Our centrifuge laboratories close the necks of plastic ultracentrifuge tubes by hand, one at a time, and the seals vary.
We want a benchtop heat sealer that closes four tubes in one run. We expect to need 100 machines a year.

1. **Tubes.** Polypropylene, 16.5 mm outside diameter, 96 mm long, about 16 g filled. The bottom is a cone 28 mm high, 9° a side. The neck is 4.9 mm outside with a 0.65 mm wall, and stands 9.6 mm above the tube's bell. Users load two or four tubes, balanced as for the rotor.
2. **Seal.** Each neck must end as a closed dome no more than 7.5 mm above the bell. While it melts, each neck needs 14 to 20 N, whatever its neighbours do.
3. **Heat.** Adjustable up to 256 °C, held within 0.5 °C. Sealing time adjustable from 1 to 20 s. Ready within 5 minutes of switching on.
4. **Pace.** Four firm seals, ready to take out, within 60 s of pressing start at the longest sealing time.
5. **Loading.** Tubes are loaded and unloaded away from the hot parts, and must not stick in their places after sealing.
6. **Trapping.** A finger caught at a tube place must feel no more than 40 N.
7. **Faults.** There must be a stop control. Overheating must be cut off even if the controller fails. After a stop or a power cut, the tubes must come out without tools.
8. **Supply.** 230 V, 250 W at most, through a standard lead for an IEC C14 inlet. There is no compressed air at the bench.
9. **Place.** A laboratory bench in a room of up to 40 °C. At most 280 mm wide, 250 mm deep and 375 mm high, and no more than 12 kg.
10. **Use.** Temperature, time and faults are set and read at the front.

Processes and suppliers are open.

**Design reasoning**

**What the neck asks for**

The neck wall has a section of π/4 × (4.9² − 3.6²) = 8.7 mm². Melting 4 mm of it gives 35 mm³, enough to fill the 3.6 mm bore to a depth of about 3.4 mm. That sets the seal travel at 4 mm. Force, heat and cooling must follow this movement at each neck separately.

**Decisions**

1. **Four sprung heads, not one hot bar.** A rigid bar meets the tallest tube first and can put the force meant for four necks, about 70 N, on one. Each head therefore slides on its own spring. The spring is 1.4 mm stainless wire, 23 mm outside, with six active coils: 70,000 × 1.4⁴ / (8 × 21.6³ × 6) = 0.56 N/mm. Fitted at 40.5 mm from 65 mm free, it gives 13.6 N. With the 2 N weight of the head, a neck feels 18 N at the start of the melt and 16 N at the end.

2. **Head travel longer than the stroke.** The carriage moves 25 mm and each head can rise 26 mm, so no head goes solid on a finger. At full stroke the spring gives 49.5 × 0.56 = 28 N, or 30 N with the head's weight.

3. **Motor and screw, not air or a belt.** There is no air at the bench, and a belt would need a brake to hold the carriage without power. A Tr8x2 screw with a bronze nut holds itself.
   - Four heads pushed right in give 120 N. At 30% efficiency this needs 120 × 0.002 / (2π × 0.3) = 0.13 N m.
   - The NEMA 17 stepper gives 0.35 N m at 300 rpm, which is 10 mm/s. The margin matters because steps are counted without an encoder.
   - At stall, 0.55 N m makes about 520 N. The matched 725A bearings take 660 N axially.

4. **One screw behind the heads.** Two screws beside the row would have to be kept in step. One screw 55 mm behind it leaves the bay clear, but tilts the carriage with 120 × 55 = 6,600 N mm. Blocks 50 mm apart on two MGN12 rails answer with 66 N each, little for this size. Nominal stress in the carriage arms stays below 10 MPa, even through their tapped holes.

5. **Heads 51 mm apart.** The flanged linear bearings are 40 mm wide. The 11 mm left between them takes an 8 mm carriage arm.

6. **A metal heat break.** A plastic insulator would have little margin at 256 °C. A 303 stainless neck, 12 mm long with a 0.5 mm wall, passes 16 × 18 mm² / 12 mm = 0.024 W/K. I estimate 85 °C at the shaft, so about 4 W crosses. Resin-caged bearings are marginal there, so I use all-steel ones rated for 120 °C.

7. **Brass rods with two probes.** Brass spreads the heat and machines well, and nickel protects it. A rod of about 33 g needs roughly 3 kJ to reach 256 °C, or 75 s from its 40 W cartridge before losses. One Pt1000 controls the rod. A second, shut in its own pocket, trips a comparator at 272 °C and drops the heater relay without the controller.

8. **Caps and a loose strip, not a cold presser.** A second, cold tool would need another movement. Instead, a small aluminium cap moulds each neck. A 3 mm aluminium strip lies on the caps' flanges, sinks with them and stays when the rods lift. Its 60 g holds each cap with 0.15 N and draws out its heat. I estimate 15 s to set and allow 20 s. Recesses keep the rods clear of the strip over an empty place, nominally by at least 0.7 mm in a seal and 0.2 mm at the carriage's hard stop.

9. **A rack that slides out, with tubes standing on the floor.** The lower plate's conical seats carry the tubes outside. A 9° cone has a slope of 0.16, shallow enough for a pressed plastic tube to wedge. As the rack goes home, the tube tips ride up a 1 mm land, which lifts them 0.5 mm out of their seats and takes the sealing force. Two vees in an acetal bar centre the rack. Ledges on the cheeks hold its rear heels down, so it does not tip until it is about 85 mm out and in the hand.

10. **Stops that free the tubes.** The latching button opens the heater relay's coil circuit. A separate timer then raises the carriage at 7 mm/s until the home sensor stops it, in 2.3 s at most. After a power cut, a dial flush in the hood turns the screw by fingertip.

11. **Power and leads.**
    - The heaters take 6.7 A at 24 V and the whole machine 8.2 A, or 197 W. The 320 W supply has room for this.
    - Each head's six leads rise through its hollow shaft to a board on the carriage. From there only two harnesses flex.
    - The mains wires run in a short clipped sleeve, walled off by earthed sheet. The rear cover carries no lead.

**Making 100 a year**

- **Frame, carriage and rack plates, motor plate and hood front:** 6061 plate, milled. The rack stop is milled from acetal. Seats that must align are cut in one set-up, and dowels repeat the positions. Inside corners carry cutter radii.
- **Shell, rear cover, rear panel, tray, shield and small brackets:** 5052 sheet, laser-cut and bent where needed. Clearance holes are larger where a bend sets their place. The bearing retainer and neck strip are laser-cut from 6061, and the strip's recesses are then milled.
- **Underside plate:** 304 sheet, laser-cut and bent.
- **Rods, collars, shafts, heat breaks, posts, legs, caps, motor spacers and hand dial:** turned from bar. The 100Cr6 shafts are then hardened and ground for their bearings.
- **Springs:** coiled with closed ends.
- **Boards:** etched FR4 with soldered, keyed sockets.
- **Bought:** motor, screw, rails, bearings, coupling, heaters, probes, sensors, supply, inlet, fan, touchscreen, stop button, warning sign and feet.

**Assembly and service**

1. Fit dowels, feet, uprights, rail plate, hard stops and rails to the floor.
2. Build the carriage aside, lower it onto the rails and fit its linear bearings.
3. Lower in the top plate with its bearings and screw. Tighten the lead nut through four holes in the floor, so that it finds its own centre first.
4. Add coupling, spacers, motor and dial, then back wall, cheeks, rack stop and underside plate.
5. Pass each head up through its bearing and clip it.
6. Fit the head board, tray, supply, rear panel, control board and cables.
7. Lower the hood, join its plugs and earth lead from behind and close the rear cover. Slide the shield in from the front and screw it to the back wall.
8. Load the rack, place caps and strip, and push it home.

For service, the rear cover comes off first, and for a rod the hood and the shield too. With its set screw out and its leads undone at the plug, a rod draws down with its heater and probes.

**Check against the brief**

| Need | Verdict |
|---|---|
| Tubes, two or four | Met, if two tubes stand on opposite sides of the rack's middle. A pair on one side, or a single tube, would let the strip tilt |
| Dome up to 7.5 mm above the bell | Height met if the neck melts its full 4 mm: 6.4 mm nominal. That the dome closes and comes out of its cap is to be tested; if it sticks, the cap's cavity needs a release coating |
| 14 to 20 N a neck | Not yet shown: 16 to 18 N nominal, before spring tolerance and friction in bearing, guide pin and leads. Together these must stay within about 1.5 N, so the springs need a load tolerance and each head's force must be measured |
| 256 °C within 0.5 °C | To be tested. A class A probe may be 0.66 °C out there, so each channel is calibrated at 256 °C against a reference probe before delivery, and again when its rod and probes are changed |
| 1 to 20 s sealing time | To be tested with the controller's program. The drive can follow the 4 mm melt in 0.4 s |
| Ready in 5 minutes | To be tested: 75 s before losses |
| 60 s a run | To be tested: 1.3 + 20 + 2.4 + 20 = 44 s, if the cooling estimate holds, plus any wait for the caps |
| Loading away from heat, no sticking | Met for rods and seats: the rack comes right out and the seats are free during a seal. Not shown for the caps, which come out with the tubes: the screen reports ready only after a set cooling time, which must leave them safe to touch. A test before release must show whether the 60 − 44 = 16 s left are enough |
| 40 N trapping limit | Met by calculation: 30 N |
| Stop, overheating, power cut | Met by layout; each trip to be tested |
| 230 V, 250 W, C14, no air | Voltage, inlet and no air: met. Power to be tested: about 232 W at an assumed 85% supply efficiency |
| 40 °C room | To be tested with the shield in place: the shaft bearings' heat is an estimate |
| 280 × 250 × 375 mm | Met: 252 × 226 × 339 mm over button, screw heads, bezel and switch, without the mains lead |
| 12 kg | To be weighed: estimates run from 9.6 to 10.7 kg |
| Setting and reading at the front | Met: 5-inch touchscreen |

The main hazard left is the open bay. It makes loading quick, but a hand put inside could touch bare rods at up to 256 °C. A shield of 1.5 mm sheet therefore covers the heads' front and sides from the hood down to 3.5 mm above the caps, and the back wall closes the rear. Its 4 mm slots pass air but no finger, and four screws free it when a rod is changed. The tips have to stay open below, so a hot-surface sign on the hood front warns of them. The force is limited; the burn risk is not removed and stays open. Before release, either the bay gets a flap that covers the tips while the rack is out, which is not in the model yet, or the buyer must say whether shield and sign are enough. That answer is not in yet. How warm the shield itself gets must be tested before release.

design.py (build123d, millimetres) builds the pieces and their assembly, and ends with product, the parts list, where each made piece names the folder of its shop programs. Its other words: bodies: what moves as one, the first standing still; joins: how the copies of a body hold; joints: a tree, each at 0 in the pose drawn; lifts_off: kept on by its weight, or free to be pulled out; stops: copies that meet at the end of a range; couples: gears, screws, belts and cables; followers: pushed along until they touch; springs: their two ends; cables: drawn only; order: each copy with the way it comes from, and how far; show: about six seconds of the product at work; comes_out: pulls right out; carries: the load of its use; yearly: how many are made in a year; spec: the ratings, loads, sizes and flows of such a product; drives: what moves each axis; tools: tool points with their payload; unit: two parts of one bought reducer or screw. Part 1 of 4:

FILE: design.py
"""Four-head benchtop heat sealer for ultracentrifuge tubes. x right, y back from the front face, z up from the bench."""

from dataclasses import dataclass, replace
from functools import cache
from math import cos, radians, sin, sqrt, tan

from build123d import *


# ---------------------------------------------------------------- sizes
# Base and bay
BASE_W, BASE_BEVEL = 245, 3
DEPTH = 220
FOOT_H, FOOT_TOP_D, FOOT_SOLE_D, FOOT_X, FOOT_INSET = 23, 32, 27, 101.5, 24
FLOOR_T, PLATE_T = 7, 8
FLOOR_Z = FOOT_H + FLOOR_T
ANVIL_W, ANVIL_D, ANVIL_H, RAMP_R = 170, 8, 1, 10  # the land that the tubes stand on
CHEEK_H = 67.5
CHEEK_X = (BASE_W - PLATE_T) / 2
WALL_Y = 117
WALL_BACK = WALL_Y + PLATE_T
NOTCH_W, NOTCH_H, NOTCH_ZS = 8, 2.5, (180.5, 184.5)
WALL_EARTH, WALL_HOLES = (-106, 159), [(47, 165.5), (103.5, 165.5)]

# Covers and screen
SHEET_T, UNDERSIDE_T, COVER_GAP = 1.5, 1, 0.4
HOOD_W, HOOD_H, HOOD_Z, HOOD_BEVEL = 248, 142, 197, 5
TOP_Z = HOOD_Z + HOOD_H
COVER_X = HOOD_W / 2 - SHEET_T - COVER_GAP
FLANGE, HOOD_FLANGE, FLOOR_D = 16, 26, DEPTH - SHEET_T
LAP_W, COVER_SLOT_W = 200, 4.6  # the rear cover laps the floor's back edge
SCREEN_Z, BEZEL_W, BEZEL_H, BEZEL_R, BEZEL_T = 276, 142.5, 91, 6, 2
LIT_W, LIT_H, LIT_RISE = 108, 65, 2
WINDOW_W, WINDOW_H, SCREEN_DEPTH = 134, 82, 22
HEAD_SHIELD_X, HEAD_SHIELD_Y, HEAD_SHIELD_ZS, HEAD_SHIELD_FOOT = 96, 30, (132, 196), 15  # round the heads, from 3.5 over the caps up to the hood
SHIELD_SLOT_L, SHIELD_SLOT_W = 24, 4  # too narrow for a finger
SIGN_W, SIGN_T, SIGN_Z = 25, 0.2, 204

# Heads
ROW_Y, HEAD_PITCH = 53, 51
HEAD_XS = [(k - 1.5) * HEAD_PITCH for k in range(4)]
TIP_Z, ROD_D = 141, 12
PROBE_SLOT_W, PROBE_Z, PROBE_ANGLE, PROBE_FLOOR = 2.5, 160.5, 25, 3.8
PROBE_TIP_D, PROBE_TIP_L, PROBE_D = 2, 5, 1.6
PROBE_L, PROBE_BED = 24, 0.1  # on its bed of cement the probe clears the heat break's cup by 0.3 and its shoulder by 1.8
PROBE_R, PROBE_FOOT = PROBE_FLOOR + PROBE_BED + PROBE_TIP_D / 2, PROBE_Z + 2 * PROBE_BED
GUARD_D, GUARD_L, GUARD_R, GUARD_BORE, GUARD_DEPTH = 1.5, 10, 4.5, 1.6, 11  # the over-temperature probe, shut in a pocket of the rod
COLLAR_Z, COLLAR_D, FLUTES, FLUTE_D, FLUTE_DEPTH, FLUTE_L = 180, 30, 44, 6, 0.2, 17.4
COLLAR_H, SLEEVE_D, SLEEVE_BORE = 43, 29.4, 24
HEAD_THREAD, HEAD_PITCH_FINE, HEAD_THREAD_L = 20, 1, 7.5  # M20x1
CUP_D, CUP_H, CUP_DEPTH, BREAK_BORE, BREAK_WALL, BREAK_L, BREAK_D, BREAK_FLANGE_T = 16, 7, 6, 11, 0.5, 12, 18.9, 2.5  # heat break
BREAK_Z = COLLAR_Z + 0.5
BREAK_H = CUP_H + BREAK_L + BREAK_FLANGE_T
ROD_TOP, ROD_SCREW_Z = BREAK_Z + CUP_DEPTH, BREAK_Z + CUP_DEPTH / 2
HEATER_D, HEATER_L, HEATER_Z = 6, 30, 146.5  # H7 bore for a 6 x 30 cartridge
SHAFT_D, SHAFT_BORE, SHAFT_FOOT_H, SHAFT_TOP, SHAFT_FLATS, SHAFT_FLAT_L = 10, 5.5, 6, 272, 8, 4
SHAFT_Z = BREAK_Z + BREAK_H
CLIP_GROOVE_D, CLIP_GROOVE_W = 8, 1.05  # for DIN 6799 size 8
SEAL_TRAVEL = 4  # leaves a cap 1 mm over its tube's shoulder
GUIDE_PIN_R, GUIDE_SLOT_W, GUIDE_SLOT_L = 14, 4.2, 34
SPRING_WIRE, SPRING_D, SPRING_COILS, SPRING_FREE = 1.4, 23, 6, 65  # 0.55 N/mm: with the head's weight 18 to 16 N in a seal, 30 N pushed right in

# Carriage
STROKE, DROP = 25, 17  # the hard stop lies DROP under the ready position, 0.5 past a seal
RISE = STROKE - DROP
HEAD_TRAVEL = STROKE + 1  # no head can go solid: whatever lies under it meets only its spring
HEAD_PLATE_W, HEAD_PLATE_T, HEAD_PLATE_YS = 200, 10, (38, 84)
HEAD_PLATE_Z = COLLAR_Z + COLLAR_H + HEAD_TRAVEL
HEAD_PLATE_TOP = HEAD_PLATE_Z + HEAD_PLATE_T
BUSH_D, BUSH_L, BUSH_FLANGE_T, BUSH_HOLES = 19, 29, 6, 29  # LMH10 with a steel cage and no seals, for the shafts' heat
BUSH_TOP = HEAD_PLATE_TOP + BUSH_FLANGE_T
SPRING_Z = SHAFT_Z + SHAFT_FOOT_H + 0.5
SPRING_FITTED = HEAD_PLATE_Z - SPRING_Z
CARRIAGE_W, CARRIAGE_Y, CARRIAGE_Z, CARRIAGE_TOP = 116, 131, 134, 277
ARM_X, ARM_NOSE_Y = HEAD_PITCH, 42
NUT_PLATE_Y, NUT_PLATE_Z = 90, 217
NUT_PLATE_TOP = NUT_PLATE_Z + PLATE_T
FLAG_Z, FLAG_H, FLAG_YS = 170, 20, (130.5, 147.5)
CUTOUT_X, CUTOUT_Y = -84, 75

# Column and drive
RAIL_X, RAIL_Z, RAIL_L, RAIL_PITCH, RAIL_W, RAIL_H = 30, 171, 125, 25, 12, 8  # MGN12
BLOCK_ZS, BLOCK_W, BLOCK_HOLES, GUIDE_H = (150, 200), 27, 20, 13  # MGN12H
BLOCK_Y = CARRIAGE_Y + PLATE_T
RAIL_Y = BLOCK_Y + GUIDE_H
COLUMN_Y = RAIL_Y + PLATE_T
RAIL_PLATE_XS, RAIL_PLATE_Z, RAIL_SHOULDER = (-58, 76), 106, 1
UPRIGHT_X, UPRIGHT_T, UPRIGHT_TOE, UPRIGHT_STEP, TRAY_Y = 50, 10, 128, 100, 184
LEAD_HOLE_D, LEAD_Y, LEAD_HOLE_Z, UPRIGHT_CLIP_ZS = 12, 168, 58, (95, 135, 199)  # fixed leads run up the uprights, behind the rail plate
TOP_PLATE_Z, TOP_PLATE_T, TOP_PLATE_Y, TONGUE_W = 240, 12, 90, 72
TOP_PLATE_TOP = TOP_PLATE_Z + TOP_PLATE_T
SCREW_Y, SCREW_LEAD, SCREW_Z, SCREW_TOP = ROW_Y + 55, 2, 199.5, 265.5  # Tr8x2
BEARING_D, BEARING_W, LIP_D = 16, 5, 13  # two 725A, back to back
BEARING_Z = TOP_PLATE_TOP - 2 * BEARING_W
RETAINER_D, RETAINER_T = 36, 3
SPOT_FACE_D, RETAINER_GAP = RETAINER_D + 2, 0.3  # the outer rings stand proud of a spot face, so the retainer clamps them and not the plate
COUPLING_Z, COUPLING_L, COUPLING_HUB, COUPLING_SCREWS = 259.5, 20, 6.5, (3.5, 16.5)
SPACER_D, SPACER_L, SPACER_SEAT, MOTOR_PLATE_W, MOTOR_PLATE_T = 8, 32, 2, 66, 4
MOTOR_Z = TOP_PLATE_TOP + SPACER_L - 2 * SPACER_SEAT + MOTOR_PLATE_T
MOTOR_W, MOTOR_L, MOTOR_PILOT, MOTOR_HOLES, MOTOR_SHAFT = 42, 48, 22, 31, 5  # NEMA 17
DIAL_D, DIAL_H, DIMPLE_R, DIMPLE_BALL, DIMPLE_DEPTH = 30, 6.5, 9, 10, 2
STOP_Y = CARRIAGE_Y + PLATE_T / 2
SENSOR_X = (CARRIAGE_W + SHEET_T) / 2
SENSOR_ZS = (FLAG_Z + FLAG_H / 2 - 1, FLAG_Z - FLAG_H / 2 - DROP + 0.5)  # ready position and end of a seal

# Rack and tubes
RACK_W, RACK_D, RACK_T = 227, 100, 6
RACK_TAPER_W, RACK_TAPER_L = 4, 10  # the plates' rear corners lead in between the cheeks
LEG_D, LEG_H, LEG_STUD, LEG_X, LEG_Y = 5, 8.5, 7.5, 107.5, 38
HEEL_D, HEEL_T, LEDGE_W, LEDGE_YS, LEDGE_NOSE = 12, 2, 3.3, (2, 89), 2
POST_D, POST_L, POST_X, POST_Y = 6, 39.5, 91, 41
LOWER_Z = FLOOR_Z + LEG_H
UPPER_Z = LOWER_Z + RACK_T + POST_L
LEDGE_ZS = (FLOOR_Z + HEEL_T + 0.2, LOWER_Z - 0.1)
TUBE_D, TUBE_CONE_Z, TUBE_TAPER, TUBE_SHOULDER_Z, TUBE_TOP_Z, TUBE_PLAY = 16.5, 59, 9, 111, 117.3, 0.3
TUBE_Z, TUBE_LIFT = FLOOR_Z + ANVIL_H, 0.5  # the land lifts each tube out of its conical seat
NECK_STRIP_L, NECK_STRIP_T, NECK_STRIP_Z = 170, 3, 122.5
NECK_STRIP_W, STRIP_POST_Y, STRIP_POST_D, SPIGOT_D = 46, 14, 5, 3
STRIP_FALL = SEAL_TRAVEL + 0.3  # the strip sinks with the caps, and the posts' shoulders catch it just past a seal
SPIGOT_L = STRIP_FALL + NECK_STRIP_T - 0.2
TIP_ROOM_D, TIP_ROOM_H = ROD_D + 2, 1.7
CAP_D, CAP_H = 7.5, 3
CAP_PLAY, CAP_CAVITY, CAP_ROOF = 0.5, 5, 0.8
CAP_FLANGE_D, CAP_FLANGE_T, CAP_SEAT_D = 9, 0.5, 9.8  # the strip lies on the caps' flanges
CAP_TOP = NECK_STRIP_Z + NECK_STRIP_T + CAP_H
STOP_BAR_W, STOP_BAR_YS, STOP_BAR_T = 228, (90, 103), 7
RACK_SENSOR_Y, RACK_SENSOR_Z, RACK_SENSOR_L = ROW_Y + RACK_D / 2 + 0.5, 39, 35

# Electrics
TRAY_BACK = TRAY_Y + SHEET_T
TRAY_Z, TRAY_STEP, TRAY_TOP, TRAY_UPPER_XS = 34, 165, 292, (-58, 94)
SHIELD_ZS = (131, 214)  # the tray's wing in front of the mains terminals
SUPPLY_X, SUPPLY_Z, SUPPLY_W, SUPPLY_H, SUPPLY_T = 7.5, 102.5, 215, 115, 30
SUPPLY_END = SUPPLY_X - SUPPLY_W / 2
SUPPLY_POLES = {"L": 145, "N": 135.5, "earth": 126, "0 V": 107, "24 V": 88}
BOARD_X, BOARD_Z, BOARD_US, BOARD_H, BOARD_T, BOARD_R, STANDOFF_L = 35, 218, (-55, 80), 80, 1.6, 2, 8
BOARD_Y = TRAY_Y + STANDOFF_L
BOARD_HOLES = [(70, 22), (49, 22), (-2, 22), (-49, 22), (74, -34), (-49, -34)]  # seen from the parts' side
# Sockets: poles, pitch, middle of the mouth on the board's edge, and the turn that faces it outward
SOCKETS = {
    "fan": (2, 2.5, (69, BOARD_H / 2), 0), "stop": (2, 2.5, (58, BOARD_H / 2), 0),
    "heaters": (5, 5.08, (37, BOARD_H / 2), 0), "motor": (4, 2.5, (11, BOARD_H / 2), 0),
    "probes": (12, 2.5, (-15, BOARD_H / 2), 0), "screen": (4, 2.5, (-41, BOARD_H / 2), 0), "power": (2, 5.08, (BOARD_US[1], 8), -90),
    "home": (3, 2.5, (BOARD_US[0], 10), 90), "limit": (3, 2.5, (BOARD_US[0], -3), 90), "rack": (3, 2.5, (BOARD_US[0], -16), 90)}
BUTTON_Y, BUTTON_Z, BUTTON_D, BUTTON_L = 55, 305, 19, 32  # stop button in the hood's left side
PANEL_Y, PANEL_XS, PANEL_ZS, PANEL_WALL_TOP, PANEL_FOOT = DEPTH - SHEET_T, (-117, -57.5), (170, 330), 262, 15  # the fixed rear panel
INLET_X, INLET_Z, INLET_W, INLET_H, INLET_FLANGE = -88, 203, 27.5, 47.5, (50, 58)  # IEC 60320 C14 module
FAN_X, FAN_Z, FAN_W, FAN_T, FAN_HOLES = -84, 297, 60, 15, 50
STUD_Z, LUG_T, LUG_L, WASHER_T, EARTH_NUT_H = 246, 0.8, 14, 0.5, 3.2
LUG_STACK = LUG_T + WASHER_T + EARTH_NUT_H
HOOD_EARTH = (100, 240)  # a flush stud in the hood's left side
HARNESS_D, HOOD_LEAD_D, LEAD_D, MAINS_D, CLIP_REACH, CLIP_T, CLIP_Y, CLIP_Z = 5.5, 4, 3, 2.4, 8, 2, 114, 285
MAINS_X, MAINS_CLIP_Z, MAINS_SLEEVE_D, MAINS_SLEEVE_BORE, MAINS_SLEEVE_ZS = -112, 165, 7, 5.4, (159, 179)
# Clips under the hood's top: where the lead passes, and which way it runs
STOP_CLIPS = [((-100, 80), (0, 1)), ((-100, 150), (0, 1)), ((-55, 180), (1, 0))]
SCREEN_CLIPS = [((72, 38), (1, 0)), ((100, 80), (0, 1)), ((100, 160), (0, 1))]

# Head board: it rides on the carriage and joins the heads' plugs to the two harnesses
HEAD_BOARD_Y, HEAD_BOARD_XS, HEAD_BOARD_D, BOARD_SPACER_D, BOARD_SPACER_L = 73.5, (-74, 77), 22, 6, 4
HEAD_BOARD_Z, HEAD_BOARD_ROW, HEAD_SOCKET_PITCH, HARNESS_X = CARRIAGE_TOP + BOARD_SPACER_L, 6.5, 23.6, ARM_X + CLIP_REACH
HEAD_BOARD_HOLES = [(ARM_X, -HEAD_BOARD_ROW), (-ARM_X, -HEAD_BOARD_ROW), (0, HEAD_BOARD_ROW)]
HEAD_SOCKETS = {"heaters": (*SOCKETS["heaters"][:2], (-HARNESS_X, HEAD_BOARD_D / 2), 0), "probes": (*SOCKETS["probes"][:2], (HARNESS_X, HEAD_BOARD_D / 2), 0)}
# Upright sockets in the front row: poles, and place along the board
UPRIGHT_PITCH, UPRIGHT_PLUG_H = 3.5, 18.5
UPRIGHT_SOCKETS = {"cut-out": (2, -66), **{f"head {k + 1}": (6, (k - 1.5) * HEAD_SOCKET_PITCH) for k in range(len(HEAD_XS))}}

# Origins of the plates
FLOOR_AT = Vector(0, 0, FOOT_H)
CHEEK_AT = Vector(CHEEK_X, 0, FLOOR_Z)
WALL_AT = Vector(0, WALL_Y, FLOOR_Z)
UPRIGHT_AT = Vector(UPRIGHT_X, COLUMN_Y, FLOOR_Z)
RAIL_PLATE_AT = Vector(0, RAIL_Y, RAIL_PLATE_Z)
TOP_PLATE_AT = Vector(0, SCREW_Y, TOP_PLATE_Z)
RETAINER_AT = Vector(0, SCREW_Y, TOP_PLATE_TOP)
MOTOR_PLATE_AT = Vector(0, SCREW_Y, MOTOR_Z - MOTOR_PLATE_T)
CARRIAGE_AT = Vector(0, CARRIAGE_Y, CARRIAGE_Z)
ARM_AT = Vector(ARM_X, CARRIAGE_Y, NUT_PLATE_TOP)
NUT_PLATE_AT = Vector(0, SCREW_Y, NUT_PLATE_Z)
HEAD_PLATE_AT = Vector(0, ROW_Y, HEAD_PLATE_Z)
FLAG_AT = Vector(CARRIAGE_W / 2, FLAG_YS[0], FLAG_Z)
STOP_BAR_AT = Vector(0, STOP_BAR_YS[0], FLOOR_Z)
LOWER_AT, UPPER_AT = Vector(0, ROW_Y, LOWER_Z), Vector(0, ROW_Y, UPPER_Z)
FRONT_AT = Vector(0, 0, HOOD_Z)
SHELL_AT = Vector(0, PLATE_T, TOP_Z)
UNDERSIDE_AT = Vector(0, ROW_Y, HOOD_Z)
HEAD_SHIELD_AT = Vector(0, HEAD_SHIELD_Y, HEAD_SHIELD_ZS[0])
COVER_AT = Vector(0, DEPTH, FLOOR_Z)
TRAY_AT = Vector(0, TRAY_Y, TRAY_Z)
PANEL_AT = Vector(0, PANEL_Y, PANEL_ZS[0])
HEAD_BOARD_AT = Vector(0, HEAD_BOARD_Y, HEAD_BOARD_Z)
SCREEN_AT = Vector(0, 0, SCREEN_Z)
BUTTON_AT = Vector(-HOOD_W / 2, BUTTON_Y, BUTTON_Z)
SUPPLY_AT = Vector(SUPPLY_X, TRAY_BACK, SUPPLY_Z)
BOARD_AT = Plane((BOARD_X, BOARD_Y, BOARD_Z), x_dir=(-1, 0, 0), z_dir=(0, 1, 0)).location

# ---------------------------------------------------------------- holes and fasteners
UP, DOWN, BACK, FRONT, RIGHT, LEFT = (Vector(*v) for v in ((0, 0, 1), (0, 0, -1), (0, 1, 0), (0, -1, 0), (1, 0, 0), (-1, 0, 0)))
PITCH = {3: 0.5, 4: 0.7, 5: 0.8, 8: 1}
CLEARANCE = {3: 3.4, 4: 4.5, 5: 5.5}
HEADS = {"ISO4762": {3: (5.5, 3), 4: (7, 4), 5: (8.5, 5)}, "ISO7380": {3: (5.7, 1.65), 4: (7.6, 2.2), 5: (9.5, 2.75)}, "ISO10642": {3: (6.72, 1.86), 4: (8.96, 2.48)}}
BENT_PLAY = 0.6  # more clearance where a hole's place depends on a bend
CLINCH_HOLE, POINT, LEAD_IN = 4.2, tan(radians(31)), 0.3
CLINCH_H, CLINCH_SHANK = 1.5, 0.9
LOW = (Align.CENTER, Align.CENTER, Align.MIN)
CHART = []


def both(*points):
    """The points on the right, and their twins on the left."""
    return [Vector(side * x, y, z) for side in (1, -1) for x, y, z in points]


def ring(count, r, z, first):
    """Points round the lead screw."""
    return [Vector(r * cos(a), SCREW_Y + r * sin(a), z) for a in (radians(first + k * 360 / count) for k in range(count))]


def facing(at, way):
    return Plane(at, z_dir=way).location


def profile(*points):
    """Half a section about Z, from (radius, z) points."""
    return Face(Wire.make_polygon([(r, 0, z) for r, z in points]))


def holes(points, way, d, depth, kind="drill", through=True, sink=0, recess=None, spare=None):
    """Drilled, tapped or reamed holes that enter at the points; they go on the piece's hole chart.
    sink: a countersink's diameter. recess: a counterbore's diameter and depth. spare: how much deeper a blind one is drilled."""
    pilot = {"drill": d, "tap": d - PITCH.get(d, 0), "ream": round(d - 0.11, 1)}[kind]
    spare = {"drill": 0, "tap": 3 * PITCH.get(d, 0), "ream": 1}[kind] if spare is None else spare
    sink = sink or (d + 2 * LEAD_IN if kind == "ream" else 0)
    mouth = [(sink / 2, 0), (d / 2, (sink - d) / 2)] if sink else [(recess[0] / 2, 0), (recess[0] / 2, recess[1]), (d / 2, recess[1])] if recess else [(d / 2, 0)]
    end = [(0, depth)] if through else [*([(pilot / 2, depth), (pilot / 2, depth + spare)] if spare else []), (0, depth + spare + POINT * pilot / 2)]
    cutter = Solid.revolve(profile((0, 0), *mouth, (d / 2, depth), *end), 360, Axis.Z)
    with Locations(*[facing(at, way) for at in points]):
        add(cutter, mode=Mode.SUBTRACT)
    CHART.extend(dict(at=Vector(at), way=way, d=d, depth=depth, kind=kind, through=through, sink=sink, recess=recess, pilot=pilot, spare=spare) for at in points)


def charted(builder):
    """The finished piece, with its hole chart."""
    part = builder.part
    part.chart = CHART[:]
    CHART.clear()
    return part


@dataclass(frozen=True)
class Screws:
    """A set of like screws: they go in along way, through grip of material, and cross the joint face at the points."""
    kind: str
    d: int
    length: float
    grip: float
    way: Vector
    at: list

    @property
    def right(self):
        return replace(self, at=[p for p in self.at if p.X > 0])

    def clear(self, origin, thick=None, play=0):
        thick = thick or self.grip
        sink = HEADS[self.kind][self.d][0] + 0.1 if self.kind == "ISO10642" else 0
        recess = (HEADS[self.kind][self.d][0] + 1, thick - self.grip) if thick > self.grip else None
        holes([p - origin - self.way * thick for p in self.at], self.way, CLEARANCE[self.d] + play, thick, sink=sink, recess=recess)

    def tap(self, origin, through=0, spare=None):
        depth = through or self.length - self.grip + 1.6 * PITCH[self.d]
        holes([p - origin for p in self.at], self.way, self.d, depth, "tap", bool(through), spare=spare)

    def clinch(self, origin, thick=SHEET_T):
        holes([p - origin for p in self.at], self.way, CLINCH_HOLE, thick)

    def nuts(self, thick=SHEET_T):
        return [facing(p + self.way * thick, self.way) * make_clinch_nut() for p in self.at]

    def copies(self):
        return [facing(p - self.way * self.grip, -self.way) * make_screw(self.kind, self.d, self.length) for p in self.at]


@dataclass(frozen=True)
class Dowels:
    """ISO 2338 dowels 4 x 12: pressed 7 deep into one piece, they stand out along way into a slip hole of the other."""
    way: Vector
    at: list
    D, LENGTH, PRESSED = 4, 12, 7

    @property
    def right(self):
        return replace(self, at=[p for p in self.at if p.X > 0])

    def press(self, origin, through=False):
        holes([p - origin for p in self.at], -self.way, self.D - 0.02, self.PRESSED, "ream", through)

    def slip(self, origin, through=0, loose=False):
        """loose: a pair in one stiff piece, of which one side comes from a drill jig, needs room for the jig's scatter."""
        d, kind = (self.D + 0.2, "drill") if loose else (self.D + 0.03, "ream")
        holes([p - origin for p in self.at], self.way, d, through or self.LENGTH - self.PRESSED + 1, kind, bool(through), sink=d + 2 * LEAD_IN)

    def copies(self):
        return [facing(p - self.way * self.PRESSED, self.way) * make_dowel(self.D, self.LENGTH) for p in self.at]


def on_board(u, v, lift=0):
    return (BOARD_AT * Pos(u, v, lift)).position


def square(pitch):
    return [(a * pitch / 2, b * pitch / 2) for a in (-1, 1) for b in (-1, 1)]


CAP, BUTTON, SUNK = "ISO4762", "ISO7380", "ISO10642"
FOOT_WEB = 6
RAIL_HOLE_ZS = [RAIL_Z + k * RAIL_PITCH for k in range(-2, 3)]
POSTS = [(x, ROW_Y + y) for x in (-POST_X, 0, POST_X) for y in (-POST_Y, POST_Y)]
FRONT_LEGS, REAR_LEGS = both((LEG_X, ROW_Y - LEG_Y, LOWER_Z)), both((LEG_X, ROW_Y + LEG_Y, LOWER_Z))
LEGS = FRONT_LEGS + REAR_LEGS
HOOD_SCREW_YZ = [(45, HOOD_Z + 10), (110, HOOD_Z + 10), (195, HOOD_Z + 10), (195, TOP_Z - 20)]
HARNESS_XS = [on_board(*SOCKETS[name][2]).X for name in ("heaters", "probes")]

# Fastenings; those of the drive and the carriage, and all set screws but the heaters' and rods', go in with threadlocker
FOOT_SCREWS = Screws(CAP, 5, 12, FOOT_WEB, UP, both((FOOT_X, FOOT_INSET, FOOT_H), (FOOT_X, DEPTH - FOOT_INSET, FOOT_H)))
CHEEK_SCREWS = Screws(BUTTON, 4, 16, FLOOR_T, UP, both((CHEEK_X, 48, FLOOR_Z), (CHEEK_X, 102, FLOOR_Z)))
WALL_SCREWS = Screws(CAP, 4, 16, FLOOR_T, UP, both((28, WALL_Y + PLATE_T / 2, FLOOR_Z), (100, WALL_Y + PLATE_T / 2, FLOOR_Z)))
UPRIGHT_SCREWS = Screws(CAP, 5, 20, FLOOR_T, UP, both((UPRIGHT_X, 136, FLOOR_Z), (UPRIGHT_X, 165, FLOOR_Z)))
RAIL_PLATE_SCREWS = Screws(CAP, 5, 20, PLATE_T, BACK, both(*[(UPRIGHT_X, COLUMN_Y, z) for z in (116, 158, 208)]))
TOP_PLATE_SCREWS = Screws(CAP, 5, 25, TOP_PLATE_T, DOWN, both((UPRIGHT_X, 166, TOP_PLATE_Z), (UPRIGHT_X, 178, TOP_PLATE_Z)))
RAIL_SCREWS = Screws(CAP, 3, 10, 3.5, BACK, both(*[(RAIL_X, RAIL_Y, z) for z in RAIL_HOLE_ZS]))
BLOCK_SCREWS = Screws(CAP, 3, 8, 4.8, BACK, both(*[(RAIL_X + a, BLOCK_Y, z + b) for z in BLOCK_ZS for a, b in square(BLOCK_HOLES)]))
SENSOR_SCREWS = Screws(CAP, 3, 8, 3, BACK, [Vector(SENSOR_X + a, RAIL_Y, z) for z in SENSOR_ZS for a in (-10, 10)])
ARM_SCREWS = Screws(CAP, 4, 16, PLATE_T, FRONT, both((ARM_X, CARRIAGE_Y, 238), (ARM_X, CARRIAGE_Y, 264)))
NUT_PLATE_SCREWS = Screws(CAP, 4, 12, 3.7, UP, both((ARM_X, 97, NUT_PLATE_TOP), (ARM_X, 112, NUT_PLATE_TOP)))
HEAD_PLATE_SCREWS = Screws(CAP, 4, 20, HEAD_PLATE_T, UP, both((ARM_X, 48, HEAD_PLATE_TOP), (ARM_X, 78, HEAD_PLATE_TOP)))
BUSH_SCREWS = Screws(CAP, 4, 10, 1.9, DOWN, [Vector(x + a * BUSH_HOLES / 2, ROW_Y, HEAD_PLATE_TOP) for x in HEAD_XS for a in (-1, 1)])
NUT_SCREWS = Screws(CAP, 3, 8, 4.7, UP, ring(4, 8, NUT_PLATE_TOP, 45))
FLAG_SCREWS = Screws(BUTTON, 3, 8, SHEET_T, LEFT, [Vector(CARRIAGE_W / 2, STOP_Y, FLAG_Z + a) for a in (-5, 5)])
RETAINER_SCREWS = Screws(CAP, 3, 10, RETAINER_T, DOWN, ring(4, 13, TOP_PLATE_TOP, 45))
SPACER_SCREWS = Screws(CAP, 4, 40, MOTOR_Z - TOP_PLATE_TOP, DOWN, both((27, SCREW_Y - 11, TOP_PLATE_TOP), (27, SCREW_Y + 11, TOP_PLATE_TOP)))
MOTOR_SCREWS = Screws(CAP, 3, 8, MOTOR_PLATE_T, UP, [Vector(a, SCREW_Y + b, MOTOR_Z) for a, b in square(MOTOR_HOLES)])
CUTOUT_SCREWS = Screws(BUTTON, 3, 6, 0.8, DOWN, [Vector(CUTOUT_X + a, CUTOUT_Y, HEAD_PLATE_TOP) for a in (-12, 12)])
HEAD_BOARD_SCREWS = Screws(BUTTON, 3, 12, BOARD_SPACER_L + BOARD_T, DOWN, [Vector(x, HEAD_BOARD_Y + y, CARRIAGE_TOP) for x, y in HEAD_BOARD_HOLES[:2]])
PILLAR_L = HEAD_BOARD_Z - HEAD_PLATE_TOP
PILLAR_SCREW = Screws(CAP, 3, 30, PILLAR_L + BOARD_T, DOWN, [Vector(x, HEAD_BOARD_Y + y, HEAD_PLATE_TOP) for x, y in HEAD_BOARD_HOLES[2:]])
ARM_CLIP_SCREWS = Screws(BUTTON, 3, 12, BOARD_SPACER_L + CLIP_T, DOWN, both((ARM_X, CLIP_Y, CARRIAGE_TOP)))
TRAY_CLIP_SCREWS = Screws(BUTTON, 3, 8, CLIP_T, FRONT, [Vector(x + CLIP_REACH, BOARD_Y, CLIP_Z) for x in HARNESS_XS])
UPRIGHT_CLIPS = [Vector(UPRIGHT_X + UPRIGHT_T / 2, LEAD_Y + CLIP_REACH, z) for z in UPRIGHT_CLIP_ZS]
SENSOR_CLIP_SCREWS = Screws(BUTTON, 3, 8, CLIP_T, LEFT, UPRIGHT_CLIPS[:2])
SUPPLY_CLIP_SCREWS = Screws(BUTTON, 3, 8, CLIP_T, RIGHT, [Vector(-q.X, q.Y, q.Z) for q in UPRIGHT_CLIPS[1:]])
MAINS_CLIP_SCREW = Screws(BUTTON, 3, 6, CLIP_T, FRONT, [Vector(MAINS_X + CLIP_REACH, TRAY_BACK, MAINS_CLIP_Z)])
WALL_EARTH_SCREW = Screws(BUTTON, 3, 8, WASHER_T + 2 * LUG_T, FRONT, [Vector(WALL_EARTH[0], WALL_BACK, WALL_EARTH[1])])
STOP_BAR_SCREWS = Screws(SUNK, 4, 12, STOP_BAR_T, DOWN, both(*[(x, sum(STOP_BAR_YS) / 2, FLOOR_Z) for x in (85, 25)]))
UNDERSIDE_SCREWS = Screws(BUTTON, 3, 8, UNDERSIDE_T, DOWN, both((70, WALL_Y + PLATE_T / 2, HOOD_Z), (106, WALL_Y + PLATE_T / 2, HOOD_Z)))
SHIELD_SCREWS = Screws(BUTTON, 3, 6, SHEET_T, BACK, both(*[(HEAD_SHIELD_X + 7.5, WALL_Y, z) for z in (148, 180)]))
TRAY_SCREWS = Screws(BUTTON, 4, 8, SHEET_T, FRONT, both((UPRIGHT_X, TRAY_Y, 40), (UPRIGHT_X, TRAY_Y, 165.5)))
PANEL_SCREWS = Screws(BUTTON, 4, 10, 2 * SHEET_T, FRONT, [Vector(-UPRIGHT_X, TRAY_Y, z) for z in (186, 217)])
TRAY_TOP_SCREWS = Screws(BUTTON, 4, 8, SHEET_T, FRONT, both((20, TRAY_Y, TOP_PLATE_Z + TOP_PLATE_T / 2)))
SUPPLY_SCREWS = Screws(BUTTON, 4, 4, SHEET_T, BACK, [SUPPLY_AT + (a, 0, b) for a in (-75, 75) for b in (-25, 25)])  # the supply's case takes 3 mm of screw at most
BOARD_SCREWS = Screws(BUTTON, 3, 6, BOARD_T, FRONT, [on_board(u, v) for u, v in BOARD_HOLES])
COVER_SCREWS = Screws(BUTTON, 3, 8, SHEET_T, FRONT, both(*[(x, FLOOR_D, FOOT_H + FLOOR_T / 2) for x in (30, 85)]))
INLET_SCREWS = Screws(BUTTON, 3, 6, 2.5, FRONT, [Vector(INLET_X + a, PANEL_Y, INLET_Z) for a in (-20, 20)])
COVER_EARTH_SCREWS = Screws(BUTTON, 3, 6, SHEET_T + WASHER_T, FRONT, [Vector(INLET_X + a, PANEL_Y, 257) for a in (-20, 20)])
FAN_SCREWS = Screws(BUTTON, 4, 25, SHEET_T, FRONT, [Vector(FAN_X + a, PANEL_Y - SHEET_T, FAN_Z + b) for a, b in square(FAN_HOLES)])
FRONT_SCREWS = Screws(BUTTON, 3, 6, SHEET_T, FRONT, both(*[(HOOD_W / 2 - 20, PLATE_T, z) for z in (224, 259, 294)], (78, PLATE_T, TOP_Z - 20)))
CLAMP_SCREWS = Screws(BUTTON, 3, 6, SHEET_T, FRONT, both((61, PLATE_T, SCREEN_Z - 25), (61, PLATE_T, SCREEN_Z + 25)))
RIGHT_HOOD_SCREWS, LEFT_HOOD_SCREWS = (Screws(BUTTON, 3, 6, SHEET_T + COVER_GAP, -side, [side * COVER_X + (0, y, z) for y, z in HOOD_SCREW_YZ]) for side in (RIGHT, LEFT))
SKIRT_NUTS = [replace(s, at=s.at[:2]) for s in (RIGHT_HOOD_SCREWS, LEFT_HOOD_SCREWS)]
COVER_NUTS = [replace(s, at=s.at[2:]) for s in (RIGHT_HOOD_SCREWS, LEFT_HOOD_SCREWS)]
PANEL_STUD, HOOD_EARTH_STUD = Vector(INLET_X, PANEL_Y, STUD_Z), Vector(-HOOD_W / 2, *HOOD_EARTH)
HOOD_CLIPS = [(Vector(*at, TOP_Z - SHEET_T), Vector(*way).cross(UP)) for at, way in STOP_CLIPS + SCREEN_CLIPS]
HOOD_STUDS = [at - side * CLIP_REACH + UP * SHEET_T for at, side in HOOD_CLIPS]
LOWER_POST_SCREWS = Screws(SUNK, 3, 12, RACK_T, UP, [Vector(x, y, LOWER_Z + RACK_T) for x, y in POSTS])
UPPER_POST_SCREWS = Screws(SUNK, 3, 12, RACK_T, DOWN, [Vector(x, y, UPPER_Z) for x, y in POSTS])
STRIP_POST_SCREWS = Screws(SUNK, 3, 12, RACK_T, UP, both((HEAD_XS[-1], ROW_Y + STRIP_POST_Y, UPPER_Z + RACK_T)))
UPRIGHT_DOWELS = Dowels(UP, both((UPRIGHT_X, 150, FLOOR_Z)))
WALL_DOWELS = Dowels(UP, both((75, WALL_Y + PLATE_T / 2, FLOOR_Z)))
CHEEK_DOWELS = Dowels(UP, both((CHEEK_X, 12, FLOOR_Z)))
COVER_DOWELS = Dowels(UP, both((111, 132, FLOOR_Z)))
FLOOR_DOWELS = (UPRIGHT_DOWELS, WALL_DOWELS, CHEEK_DOWELS, COVER_DOWELS)
RAIL_PLATE_DOWELS = Dowels(FRONT, both((UPRIGHT_X, COLUMN_Y, 194)))
TOP_PLATE_DOWELS = Dowels(UP, both((UPRIGHT_X, RAIL_Y + PLATE_T / 2, TOP_PLATE_Z)))
ARM_DOWELS = Dowels(BACK, both((ARM_X, CARRIAGE_Y, 251)))
HEAD_PLATE_DOWELS = Dowels(DOWN, both((ARM_X, 58, HEAD_PLATE_TOP)))


def corners(sketch, *points):
    """The sketch's corners that lie at these points."""
    return [v for v in sketch.vertices() if any(abs(v.X - x) + abs(v.Y - y) < 0.01 for x, y in points)]


def rim(builder, z, d):
    """The round edge of that diameter at that height."""
    return builder.edges().filter_by(GeomType.CIRCLE).filter_by(lambda e: abs(e.arc_center.Z - z) < 0.01 and abs(2 * e.radius - d) < 0.01)


def slab(xs, ys, zs, mode=Mode.ADD):
    """A box between limits."""
    with Locations((min(xs), min(ys), min(zs))):
        Box(*(abs(b - a) for a, b in (xs, ys, zs)), align=Align.MIN, mode=mode)


def flange(start, end, out, up, height, t=SHEET_T):
    """A square bend, inside radius t, and its leg. It begins on the outer face between start and end, runs on toward out and turns toward up."""
    start, end = Vector(start), Vector(end)
    at = lambda a, b: start + out * a + up * b
    arc = lambda r: Edge.make_three_point_arc(at(0, 2 * t - r), at(r / sqrt(2), 2 * t - r / sqrt(2)), at(r, 2 * t))
    leg = [at(2 * t, 2 * t), at(2 * t, height), at(t, height), at(t, 2 * t)]
    section = Face(Wire([arc(2 * t), *map(Edge.make_line, leg, leg[1:]), arc(t), Edge.make_line(at(0, t), at(0, 0))]))
    extrude(section, (end - start).length, dir=(end - start).normalized())


# ---------------------------------------------------------------- base
RAMP_Y = ROW_Y - ANVIL_D / 2 - sqrt(RAMP_R ** 2 - (RAMP_R - ANVIL_H) ** 2)


def make_floor():
    """As the rack goes home the tubes' tips ride up onto the land, which takes the sealing force."""
    with BuildPart() as p:
        with BuildSketch() as plan:
            Rectangle(BASE_W, FLOOR_D, align=(Align.CENTER, Align.MIN))
            fillet(plan.vertices().group_by(Axis.Y)[-1], 2 * SHEET_T)
            chamfer(plan.vertices().group_by(Axis.Y)[0], BASE_BEVEL)
        extrude(amount=FLOOR_T)
        with BuildSketch(Plane.YZ):
            with Locations((RAMP_Y, FLOOR_T)):
                Rectangle(ROW_Y + ANVIL_D / 2 - RAMP_Y, ANVIL_H, align=Align.MIN)
            with Locations((RAMP_Y, FLOOR_T + RAMP_R)):
                Circle(RAMP_R, mode=Mode.SUBTRACT)
        extrude(amount=ANVIL_W / 2, both=True)
        for screws in (CHEEK_SCREWS, WALL_SCREWS, UPRIGHT_SCREWS):
            screws.clear(FLOOR_AT)
        holes([(q.X, q.Y, 0) for q in NUT_SCREWS.at], UP, 6, FLOOR_T)  # for a driver to reach the lead nut's screws
        for screws in (FOOT_SCREWS, STOP_BAR_SCREWS):
            screws.tap(FLOOR_AT, through=FLOOR_T)
        COVER_SCREWS.tap(FLOOR_AT)
        for dowels in FLOOR_DOWELS:
            dowels.press(FLOOR_AT, through=True)
    return charted(p)


def make_right_cheek():
    """A drawn-out rack rides on the ledge, and its rear leg's heel under the ledge keeps it from tipping."""
    with BuildPart() as p:
        Box(PLATE_T, WALL_Y, CHEEK_H, align=(Align.CENTER, Align.MIN, Align.MIN))
        chamfer(p.edges().filter_by(Axis.Z).group_by(Axis.Y)[0].sort_by(Axis.X)[-1], BASE_BEVEL)
        with BuildSketch(Plane.YZ.offset(-PLATE_T / 2)) as ledge:
            with Locations((LEDGE_YS[0], LEDGE_ZS[0] - FLOOR_Z)):
                Rectangle(LEDGE_YS[1] - LEDGE_YS[0], LEDGE_ZS[1] - LEDGE_ZS[0], align=Align.MIN)
            chamfer(ledge.vertices(), LEDGE_NOSE)
        extrude(amount=-LEDGE_W)
        CHEEK_SCREWS.right.tap(CHEEK_AT)
        CHEEK_DOWELS.right.slip(CHEEK_AT)
    return charted(p)


def make_left_cheek():
    right = make_right_cheek()
    with BuildPart() as p:
        add(right)
        mirror(about=Plane.YZ, mode=Mode.REPLACE)
    CHART.extend(right.chart)
    return charted(p)


def make_back_wall():
    with BuildPart() as p:
        with BuildSketch(Plane.XZ):
            Rectangle(BASE_W, HOOD_Z - FLOOR_Z, align=(Align.CENTER, Align.MIN))
            with Locations(*[(side * BASE_W / 2, z - FLOOR_Z) for side in (-1, 1) for z in NOTCH_ZS]):
                SlotOverall(2 * NOTCH_W, NOTCH_H, mode=Mode.SUBTRACT)  # air inlets with round ends
        extrude(amount=-PLATE_T)
        holes([(x, PLATE_T, z - FLOOR_Z) for x, z in WALL_HOLES], FRONT, 3, PLATE_T, "tap")  # spare fixing points
        WALL_EARTH_SCREW.tap(WALL_AT, through=PLATE_T)
        holes([Vector(0, WALL_BACK, RACK_SENSOR_Z) - WALL_AT], FRONT, 8, PLATE_T, "tap")  # M8x1 for the rack sensor
        WALL_SCREWS.tap(WALL_AT)
        UNDERSIDE_SCREWS.tap(WALL_AT)
        SHIELD_SCREWS.tap(WALL_AT, through=PLATE_T)
        WALL_DOWELS.slip(WALL_AT, loose=True)
    return charted(p)


def make_rack_stop():
    """Its two vees take the heels of the rack's rear legs and centre the tubes under the heads"""
    root = ROW_Y + LEG_Y + HEEL_D / 2 * sqrt(2) - STOP_BAR_YS[0]
    with BuildPart() as p:
        with BuildSketch() as plan:
            Rectangle(STOP_BAR_W, STOP_BAR_YS[1] - STOP_BAR_YS[0], align=(Align.CENTER, Align.MIN))
            with Locations((-LEG_X, 0), (LEG_X, 0)):
                RegularPolygon(root, 4, mode=Mode.SUBTRACT)
            fillet(corners(plan, (-LEG_X, root), (LEG_X, root)), 2.4)
            fillet(corners(plan, *[(side * STOP_BAR_W / 2, root + LEG_X - STOP_BAR_W / 2) for side in (-1, 1)]), 0.8)
        extrude(amount=STOP_BAR_T)
        STOP_BAR_SCREWS.clear(STOP_BAR_AT)
    return charted(p)


# ---------------------------------------------------------------- column and drive
def make_upright():
    toe, heel, step, top = UPRIGHT_TOE - COLUMN_Y, TRAY_Y - COLUMN_Y, UPRIGHT_STEP - FLOOR_Z, TOP_PLATE_Z - FLOOR_Z
    with BuildPart() as p:
        with BuildSketch(Plane.YZ) as side:
            Polygon((toe, 0), (heel, 0), (heel, top), (0, top), (0, step), (toe, step), align=None)
            fillet(corners(side, (0, step)), 5.5)
        extrude(amount=UPRIGHT_T / 2, both=True)
        for screws in (UPRIGHT_SCREWS, RAIL_PLATE_SCREWS, TOP_PLATE_SCREWS, TRAY_SCREWS):
            screws.right.tap(UPRIGHT_AT)
        holes([(0, STOP_Y - COLUMN_Y, step)], DOWN, 5, 15, "tap", through=False)  # hard stop
        PANEL_SCREWS.tap(UPRIGHT_AT + LEFT * 2 * UPRIGHT_X)
        holes([q - UPRIGHT_AT for q in UPRIGHT_CLIPS], LEFT, 3, UPRIGHT_T, "tap")
        holes([(UPRIGHT_T / 2, LEAD_Y - COLUMN_Y, LEAD_HOLE_Z - FLOOR_Z)], LEFT, LEAD_HOLE_D, UPRIGHT_T, sink=LEAD_HOLE_D + 2 * LEAD_IN)  # passes the rack sensor's plug
        UPRIGHT_DOWELS.right.slip(UPRIGHT_AT)
        RAIL_PLATE_DOWELS.right.press(UPRIGHT_AT)
    return charted(p)


LAND_XS = (RAIL_W / 2 - RAIL_X, RAIL_X - RAIL_W / 2 - 0.5)  # the left rail lies against the land; the right one is set parallel to it


def make_rail_plate():
    high = (0, TOP_PLATE_Z - RAIL_PLATE_Z)
    with BuildPart() as p:
        slab(RAIL_PLATE_XS, (0, PLATE_T), high)
        slab(LAND_XS, (-RAIL_SHOULDER, 0), high)
        RAIL_PLATE_SCREWS.clear(RAIL_PLATE_AT)
        for screws in (RAIL_SCREWS, SENSOR_SCREWS):
            screws.tap(RAIL_PLATE_AT, through=PLATE_T)
        RAIL_PLATE_DOWELS.slip(RAIL_PLATE_AT, through=PLATE_T)
        TOP_PLATE_DOWELS.press(RAIL_PLATE_AT)
    return charted(p)


SPACER_BORE = SPACER_D + 0.05


def spacer_seats(builder, z, way):
    """Four seats that stand the spacers round the screw's axis; they open at z and go in along way."""
    with Locations(*[facing((q.X, q.Y - SCREW_Y, z), way) for q in SPACER_SCREWS.at]):
        Cylinder(SPACER_BORE / 2, SPACER_SEAT, align=LOW, mode=Mode.SUBTRACT)
    chamfer(rim(builder, z, SPACER_BORE), LEAD_IN)


def make_top_plate():
    nose, neck, heel = TOP_PLATE_Y - SCREW_Y, RAIL_Y - 6 - SCREW_Y, TRAY_Y - SCREW_Y
    with BuildPart() as p:
        with BuildSketch() as plan:
            with Locations((0, nose)):
                Rectangle(TONGUE_W, heel - nose, align=(Align.CENTER, Align.MIN))
            with Locations((0, neck)):
                Rectangle(2 * UPRIGHT_X + UPRIGHT_T + 4, heel - neck, align=(Align.CENTER, Align.MIN))
            fillet(corners(plan, (-TONGUE_W / 2, neck), (TONGUE_W / 2, neck)), 5.5)
            fillet(plan.vertices().group_by(Axis.Y)[0], 3)
            Circle(LIP_D / 2, mode=Mode.SUBTRACT)
        extrude(amount=TOP_PLATE_T)
        with Locations((0, 0, BEARING_Z - TOP_PLATE_Z)):
            Cylinder(BEARING_D / 2, 2 * BEARING_W, align=LOW, mode=Mode.SUBTRACT)  # H7 seat for two 725A bearings
        with Locations((0, 0, TOP_PLATE_T - RETAINER_GAP)):
            Cylinder(SPOT_FACE_D / 2, RETAINER_GAP, align=LOW, mode=Mode.SUBTRACT)
        chamfer(rim(p, TOP_PLATE_T - RETAINER_GAP, BEARING_D), LEAD_IN)
        spacer_seats(p, TOP_PLATE_T, DOWN)
        TOP_PLATE_SCREWS.clear(TOP_PLATE_AT)
        for screws in (RETAINER_SCREWS, SPACER_SCREWS):
            screws.tap(TOP_PLATE_AT, through=TOP_PLATE_T)
        TRAY_TOP_SCREWS.tap(TOP_PLATE_AT)
        TOP_PLATE_DOWELS.slip(TOP_PLATE_AT, through=TOP_PLATE_T, loose=True)
    return charted(p)


def make_bearing_retainer():
    with BuildPart() as p:
        Cylinder(RETAINER_D / 2, RETAINER_T, align=LOW)
        Hole(LIP_D / 2)
        RETAINER_SCREWS.clear(RETAINER_AT)
    return charted(p)


def make_motor_spacer():
    with BuildPart() as p:
        Cylinder(SPACER_D / 2, SPACER_L, align=LOW)
        chamfer(p.edges().filter_by(GeomType.CIRCLE), LEAD_IN)
        Hole(CLEARANCE[4] / 2)
    return p.part


PILOT_BORE = MOTOR_PILOT + 0.05  # takes a NEMA 17 pilot


def make_motor_plate():
    with BuildPart() as p:
        with BuildSketch():
            RectangleRounded(MOTOR_PLATE_W, MOTOR_W, 3)
            Circle(PILOT_BORE / 2, mode=Mode.SUBTRACT)
        extrude(amount=MOTOR_PLATE_T)
        chamfer(rim(p, MOTOR_PLATE_T, PILOT_BORE), LEAD_IN)
        spacer_seats(p, 0, UP)
        MOTOR_SCREWS.clear(MOTOR_PLATE_AT)
        holes([(q.X, q.Y - SCREW_Y, MOTOR_PLATE_T) for q in SPACER_SCREWS.at], DOWN, CLEARANCE[4], MOTOR_PLATE_T)
    return charted(p)


DIAL_BORE = MOTOR_SHAFT + 0.02

def make_hand_dial():
    """Flush in the hood; a fingertip in its dimple winds the heads up after a power cut."""
    with BuildPart() as p:
        Cylinder(DIAL_D / 2, DIAL_H, align=LOW)
        chamfer(p.edges().filter_by(GeomType.CIRCLE), 0.5)
        Hole(DIAL_BORE / 2)
        chamfer(rim(p, 0, DIAL_BORE), LEAD_IN)
        with Locations((0, -DIMPLE_R, DIAL_H + DIMPLE_BALL / 2 - DIMPLE_DEPTH)):
            Sphere(DIMPLE_BALL / 2, mode=Mode.SUBTRACT)
        holes([(0, DIAL_D / 2, DIAL_H / 2)], FRONT, 3, DIAL_D / 2 - 1.5, "tap")
    return charted(p)


# ---------------------------------------------------------------- carriage
BLOCK_LAND_XS = (BLOCK_W / 2 - RAIL_X, RAIL_X - BLOCK_W / 2 - 0.5)  # the left blocks lie against the land; the right ones follow their rail


def make_carriage_back():
    top, saddle, gap = CARRIAGE_TOP - CARRIAGE_Z, TOP_PLATE_Z - RISE - CARRIAGE_Z, TONGUE_W + 14
    with BuildPart() as p:
        with BuildSketch(Plane.XZ) as face:
            Rectangle(CARRIAGE_W, top, align=(Align.CENTER, Align.MIN))
            with Locations((0, saddle)):
                Rectangle(gap, top, align=(Align.CENTER, Align.MIN), mode=Mode.SUBTRACT)  # the top plate passes here, and is the upper stop
            fillet(corners(face, (-gap / 2, saddle), (gap / 2, saddle)), 5.5)
        extrude(amount=-PLATE_T)
        slab(BLOCK_LAND_XS, (PLATE_T, PLATE_T + RAIL_SHOULDER), (0, saddle))
        BLOCK_SCREWS.clear(CARRIAGE_AT, PLATE_T)
        ARM_SCREWS.clear(CARRIAGE_AT)
        ARM_DOWELS.slip(CARRIAGE_AT, through=PLATE_T)
        FLAG_SCREWS.tap(CARRIAGE_AT)
    return charted(p)


def make_carriage_arm():
    nose, knee = ARM_NOSE_Y - CARRIAGE_Y, NUT_PLATE_Y - CARRIAGE_Y
    seat, top = HEAD_PLATE_TOP - NUT_PLATE_TOP, CARRIAGE_TOP - NUT_PLATE_TOP
    with BuildPart() as p:
        with BuildSketch(Plane.YZ) as side:
            Polygon((0, 0), (0, top), (nose, top), (nose, seat), (knee, seat), (knee, 0), align=None)
            fillet(corners(side, (knee, seat), (nose, top)), 5.5)
        extrude(amount=PLATE_T / 2, both=True)
        for screws in (ARM_SCREWS, NUT_PLATE_SCREWS, HEAD_PLATE_SCREWS, HEAD_BOARD_SCREWS, ARM_CLIP_SCREWS):
            screws.right.tap(ARM_AT)
        for dowels in (ARM_DOWELS, HEAD_PLATE_DOWELS):
            dowels.right.press(ARM_AT)
    return charted(p)


NUT_BORE, NUT_RECESS = 10.5, 23  # a Tr8 flange nut floats here until its screws are tightened


def make_nut_plate():
    with BuildPart() as p:
        slab((-CARRIAGE_W / 2, CARRIAGE_W / 2), (NUT_PLATE_Y - SCREW_Y, CARRIAGE_Y - SCREW_Y), (0, PLATE_T))
        fillet(p.edges().filter_by(Axis.Z).group_by(Axis.Y)[0], 3)
        Hole(NUT_BORE / 2)
        Cylinder(NUT_RECESS / 2, PLATE_T - NUT_SCREWS.grip, align=LOW, mode=Mode.SUBTRACT)
        chamfer(rim(p, PLATE_T, NUT_BORE), LEAD_IN)
        NUT_SCREWS.clear(NUT_PLATE_AT)
        NUT_PLATE_SCREWS.clear(NUT_PLATE_AT, PLATE_T)
    return charted(p)


BUSH_BORE, GUIDE_PIN_D, GUIDE_PIN_L = BUSH_D + 0.02, 4, 40


def make_head_plate():
    with BuildPart() as p:
        slab((-HEAD_PLATE_W / 2, HEAD_PLATE_W / 2), [y - ROW_Y for y in HEAD_PLATE_YS], (0, HEAD_PLATE_T))
        fillet(p.edges().filter_by(Axis.Z), 6)
        with GridLocations(HEAD_PITCH, 0, len(HEAD_XS), 1):
            Hole(BUSH_BORE / 2)  # H7 seats for LMH10 linear bearings
        chamfer(rim(p, HEAD_PLATE_T, BUSH_BORE), LEAD_IN)
        for screws in (BUSH_SCREWS, CUTOUT_SCREWS, PILLAR_SCREW):
            screws.tap(HEAD_PLATE_AT, through=HEAD_PLATE_T)
        HEAD_PLATE_SCREWS.clear(HEAD_PLATE_AT)
        HEAD_PLATE_DOWELS.slip(HEAD_PLATE_AT, through=HEAD_PLATE_T)
        holes([(x, GUIDE_PIN_R, 0) for x in HEAD_XS], UP, GUIDE_PIN_D - 0.02, HEAD_PLATE_T, "ream")
    return charted(p)


def make_flag():
    with BuildPart() as p:
        with BuildSketch(Plane.YZ):
            RectangleRounded(FLAG_YS[1] - FLAG_YS[0], FLAG_H, 1, align=(Align.MIN, Align.CENTER))
            with Locations(*[(q.Y - FLAG_AT.Y, q.Z - FLAG_Z) for q in FLAG_SCREWS.at]):
                SlotOverall(5.4, CLEARANCE[3], rotation=90, mode=Mode.SUBTRACT)  # sets the home position
        extrude(amount=SHEET_T)
    return p.part


# ---------------------------------------------------------------- heads
ROD_L, HEATER_SCREW_Z = ROD_TOP - TIP_Z, HEATER_Z + HEATER_L / 3 - TIP_Z
ROD_NOTCH, ROD_NOTCH_W = 0.5, 4


def make_head_rod():
    """Once its set screw is out, it draws down out of the head with its heater, probes and leads."""
    with BuildPart() as p:
        Cylinder(ROD_D / 2, ROD_L, align=LOW)
        chamfer(rim(p, 0, ROD_D), 0.5)
        chamfer(rim(p, ROD_L, ROD_D), 0.2)
        holes([(0, 0, ROD_L)], DOWN, HEATER_D, ROD_TOP - HEATER_Z, "ream", through=False, spare=0.6)
        with BuildSketch(Plane.XZ.offset(PROBE_FLOOR)):
            with Locations((0, ROD_L)):
                SlotOverall(2 * (ROD_TOP - PROBE_Z), PROBE_SLOT_W, rotation=90)  # for the temperature probe
        extrude(amount=ROD_D, mode=Mode.SUBTRACT)
        with Locations((0, ROD_D / 2, ROD_SCREW_Z - TIP_Z)):
            Box(ROD_D, 2 * ROD_NOTCH, ROD_NOTCH_W, mode=Mode.SUBTRACT)  # flat for the rod's set screw
        holes([(0, ROD_D / 2, HEATER_SCREW_Z)], FRONT, 3, ROD_D / 2 - 1.5, "tap")  # the heater's set screw
        holes([(GUARD_R, 0, ROD_L)], DOWN, GUARD_BORE, GUARD_DEPTH, through=False)  # for the guard probe
    return charted(p)


COLLAR_MOUTH, COLLAR_MOUTH_L, COLLAR_HOLE, COLLAR_CORE = 22, 13, 17.5, HEAD_THREAD - HEAD_PITCH_FINE
COLLAR_SHOULDER, COLLAR_SEAT = SHAFT_Z - BREAK_FLANGE_T - COLLAR_Z, SPRING_Z - COLLAR_Z
COLLAR_CHAMFER, COLLAR_SCREW_Z, GUIDE_FLOOR = 0.6, SHAFT_Z + SHAFT_FOOT_H / 2, GUIDE_PIN_R - GUIDE_PIN_D / 2 - 0.4
ROD_BACK, LOCK_SIDE = BACK.rotate(Axis.Z, PROBE_ANGLE), BACK.rotate(Axis.Z, -45)


def make_head_collar():
    with BuildPart() as p:
        Cylinder(COLLAR_D / 2, FLUTE_L, align=LOW)
        Cylinder(SLEEVE_D / 2, COLLAR_H, align=LOW)  # closes its hole in the hood through the whole stroke
        chamfer(rim(p, 0, COLLAR_D), COLLAR_CHAMFER)
        Cylinder(COLLAR_MOUTH / 2, COLLAR_MOUTH_L, align=LOW, mode=Mode.SUBTRACT)  # air round the heat break's hot end
        for d, z in ((COLLAR_HOLE, 0), (COLLAR_CORE, COLLAR_SHOULDER), (HEAD_THREAD, COLLAR_SEAT - HEAD_THREAD_L), (SLEEVE_BORE, COLLAR_SEAT)):
            with Locations((0, 0, z)):
                Cylinder(d / 2, COLLAR_H, align=LOW, mode=Mode.SUBTRACT)
        chamfer(rim(p, COLLAR_H, SLEEVE_BORE) + rim(p, COLLAR_SEAT, HEAD_THREAD) + rim(p, 0, COLLAR_MOUTH), LEAD_IN)
        with BuildSketch():
            with PolarLocations((COLLAR_D + FLUTE_D) / 2 - FLUTE_DEPTH, FLUTES):
                Circle(FLUTE_D / 2)
        extrude(amount=FLUTE_L, mode=Mode.SUBTRACT)
        with BuildSketch(Plane.XZ.offset(-GUIDE_FLOOR)):
            with Locations((0, COLLAR_H)):
                RectangleRounded(GUIDE_SLOT_W, 2 * GUIDE_SLOT_L, 2)  # runs on the guide pin
        extrude(amount=-COLLAR_D, mode=Mode.SUBTRACT)
        holes([LOCK_SIDE * COLLAR_D / 2 + UP * (COLLAR_SCREW_Z - COLLAR_Z)], -LOCK_SIDE, 3, (COLLAR_D - COLLAR_CORE) / 2 + 0.2, "tap")  # locks the shaft's thread
        # A key reaches the rod's set screw here, and clocks the heat break while the shaft is tightened
        holes([ROD_BACK * COLLAR_D / 2 + UP * (ROD_SCREW_Z - COLLAR_Z)], -ROD_BACK, 3.4, (COLLAR_D - COLLAR_MOUTH) / 2 + 0.4)
    return charted(p)


CUP_BORE, BREAK_NECK = ROD_D + 0.04, BREAK_BORE + 2 * BREAK_WALL


def make_heat_break():
    """All metal: its cup holds the rod on a shoulder, its thin neck passes 0.024 W/K, and its flange is clamped at the cool end"""
    with BuildPart() as p:
        Cylinder(CUP_D / 2, CUP_H, align=LOW)
        Cylinder(BREAK_NECK / 2, BREAK_H, align=LOW)
        with Locations((0, 0, BREAK_H - BREAK_FLANGE_T)):
            Cylinder(BREAK_D / 2, BREAK_FLANGE_T, align=LOW)
        Hole(BREAK_BORE / 2)
        Cylinder(CUP_BORE / 2, CUP_DEPTH, align=LOW, mode=Mode.SUBTRACT)
        chamfer(rim(p, 0, CUP_BORE) + rim(p, 0, CUP_D) + rim(p, BREAK_H, BREAK_D), LEAD_IN)
        holes([(0, CUP_D / 2, ROD_SCREW_Z - BREAK_Z)], FRONT, 3, (CUP_D - CUP_BORE) / 2 + 0.3, "tap")
    return charted(p)


SHAFT_L, CLIP_GROOVE_Z, SHAFT_GROUND = SHAFT_TOP - SHAFT_Z, BUSH_TOP - SHAFT_Z, SHAFT_D - 0.01  # g6 in the linear bearing
RELIEF_D, RELIEF_W, RELIEF_R, FUNNEL_D, FUNNEL_DEPTH = 9.5, 2, 0.5, 10.5, 2.5


def make_head_shaft():
    """Hollow, for the heater and probe leads; its threaded foot clamps the heat break on the collar's shoulder"""
    with BuildPart() as p:
        Cylinder(HEAD_THREAD / 2, SHAFT_FOOT_H, align=LOW)
        Cylinder(SHAFT_GROUND / 2, SHAFT_L, align=LOW)
        Cylinder(RELIEF_D / 2 + RELIEF_R, SHAFT_FOOT_H + RELIEF_R, align=LOW)
        chamfer(rim(p, 0, HEAD_THREAD) + rim(p, SHAFT_FOOT_H, HEAD_THREAD) + rim(p, SHAFT_L, SHAFT_GROUND), 0.7)
        with BuildSketch(Plane.XZ):
            with Locations((RELIEF_D / 2, SHAFT_FOOT_H)):
                RectangleRounded(2, RELIEF_W, RELIEF_R, align=Align.MIN)  # grinding relief
            with Locations((CLIP_GROOVE_D / 2, CLIP_GROOVE_Z)):
                Rectangle(2, CLIP_GROOVE_W, align=Align.MIN)
        revolve(mode=Mode.SUBTRACT)
        Hole(SHAFT_BORE / 2)
        holes([(0, 0, 0)], UP, FUNNEL_D, FUNNEL_DEPTH, through=False)
        for side in (-1, 1):
            slab((side * SHAFT_FLATS / 2, side * SHAFT_D), (-SHAFT_D, SHAFT_D), (SHAFT_L - SHAFT_FLAT_L, SHAFT_L), Mode.SUBTRACT)
    return charted(p)
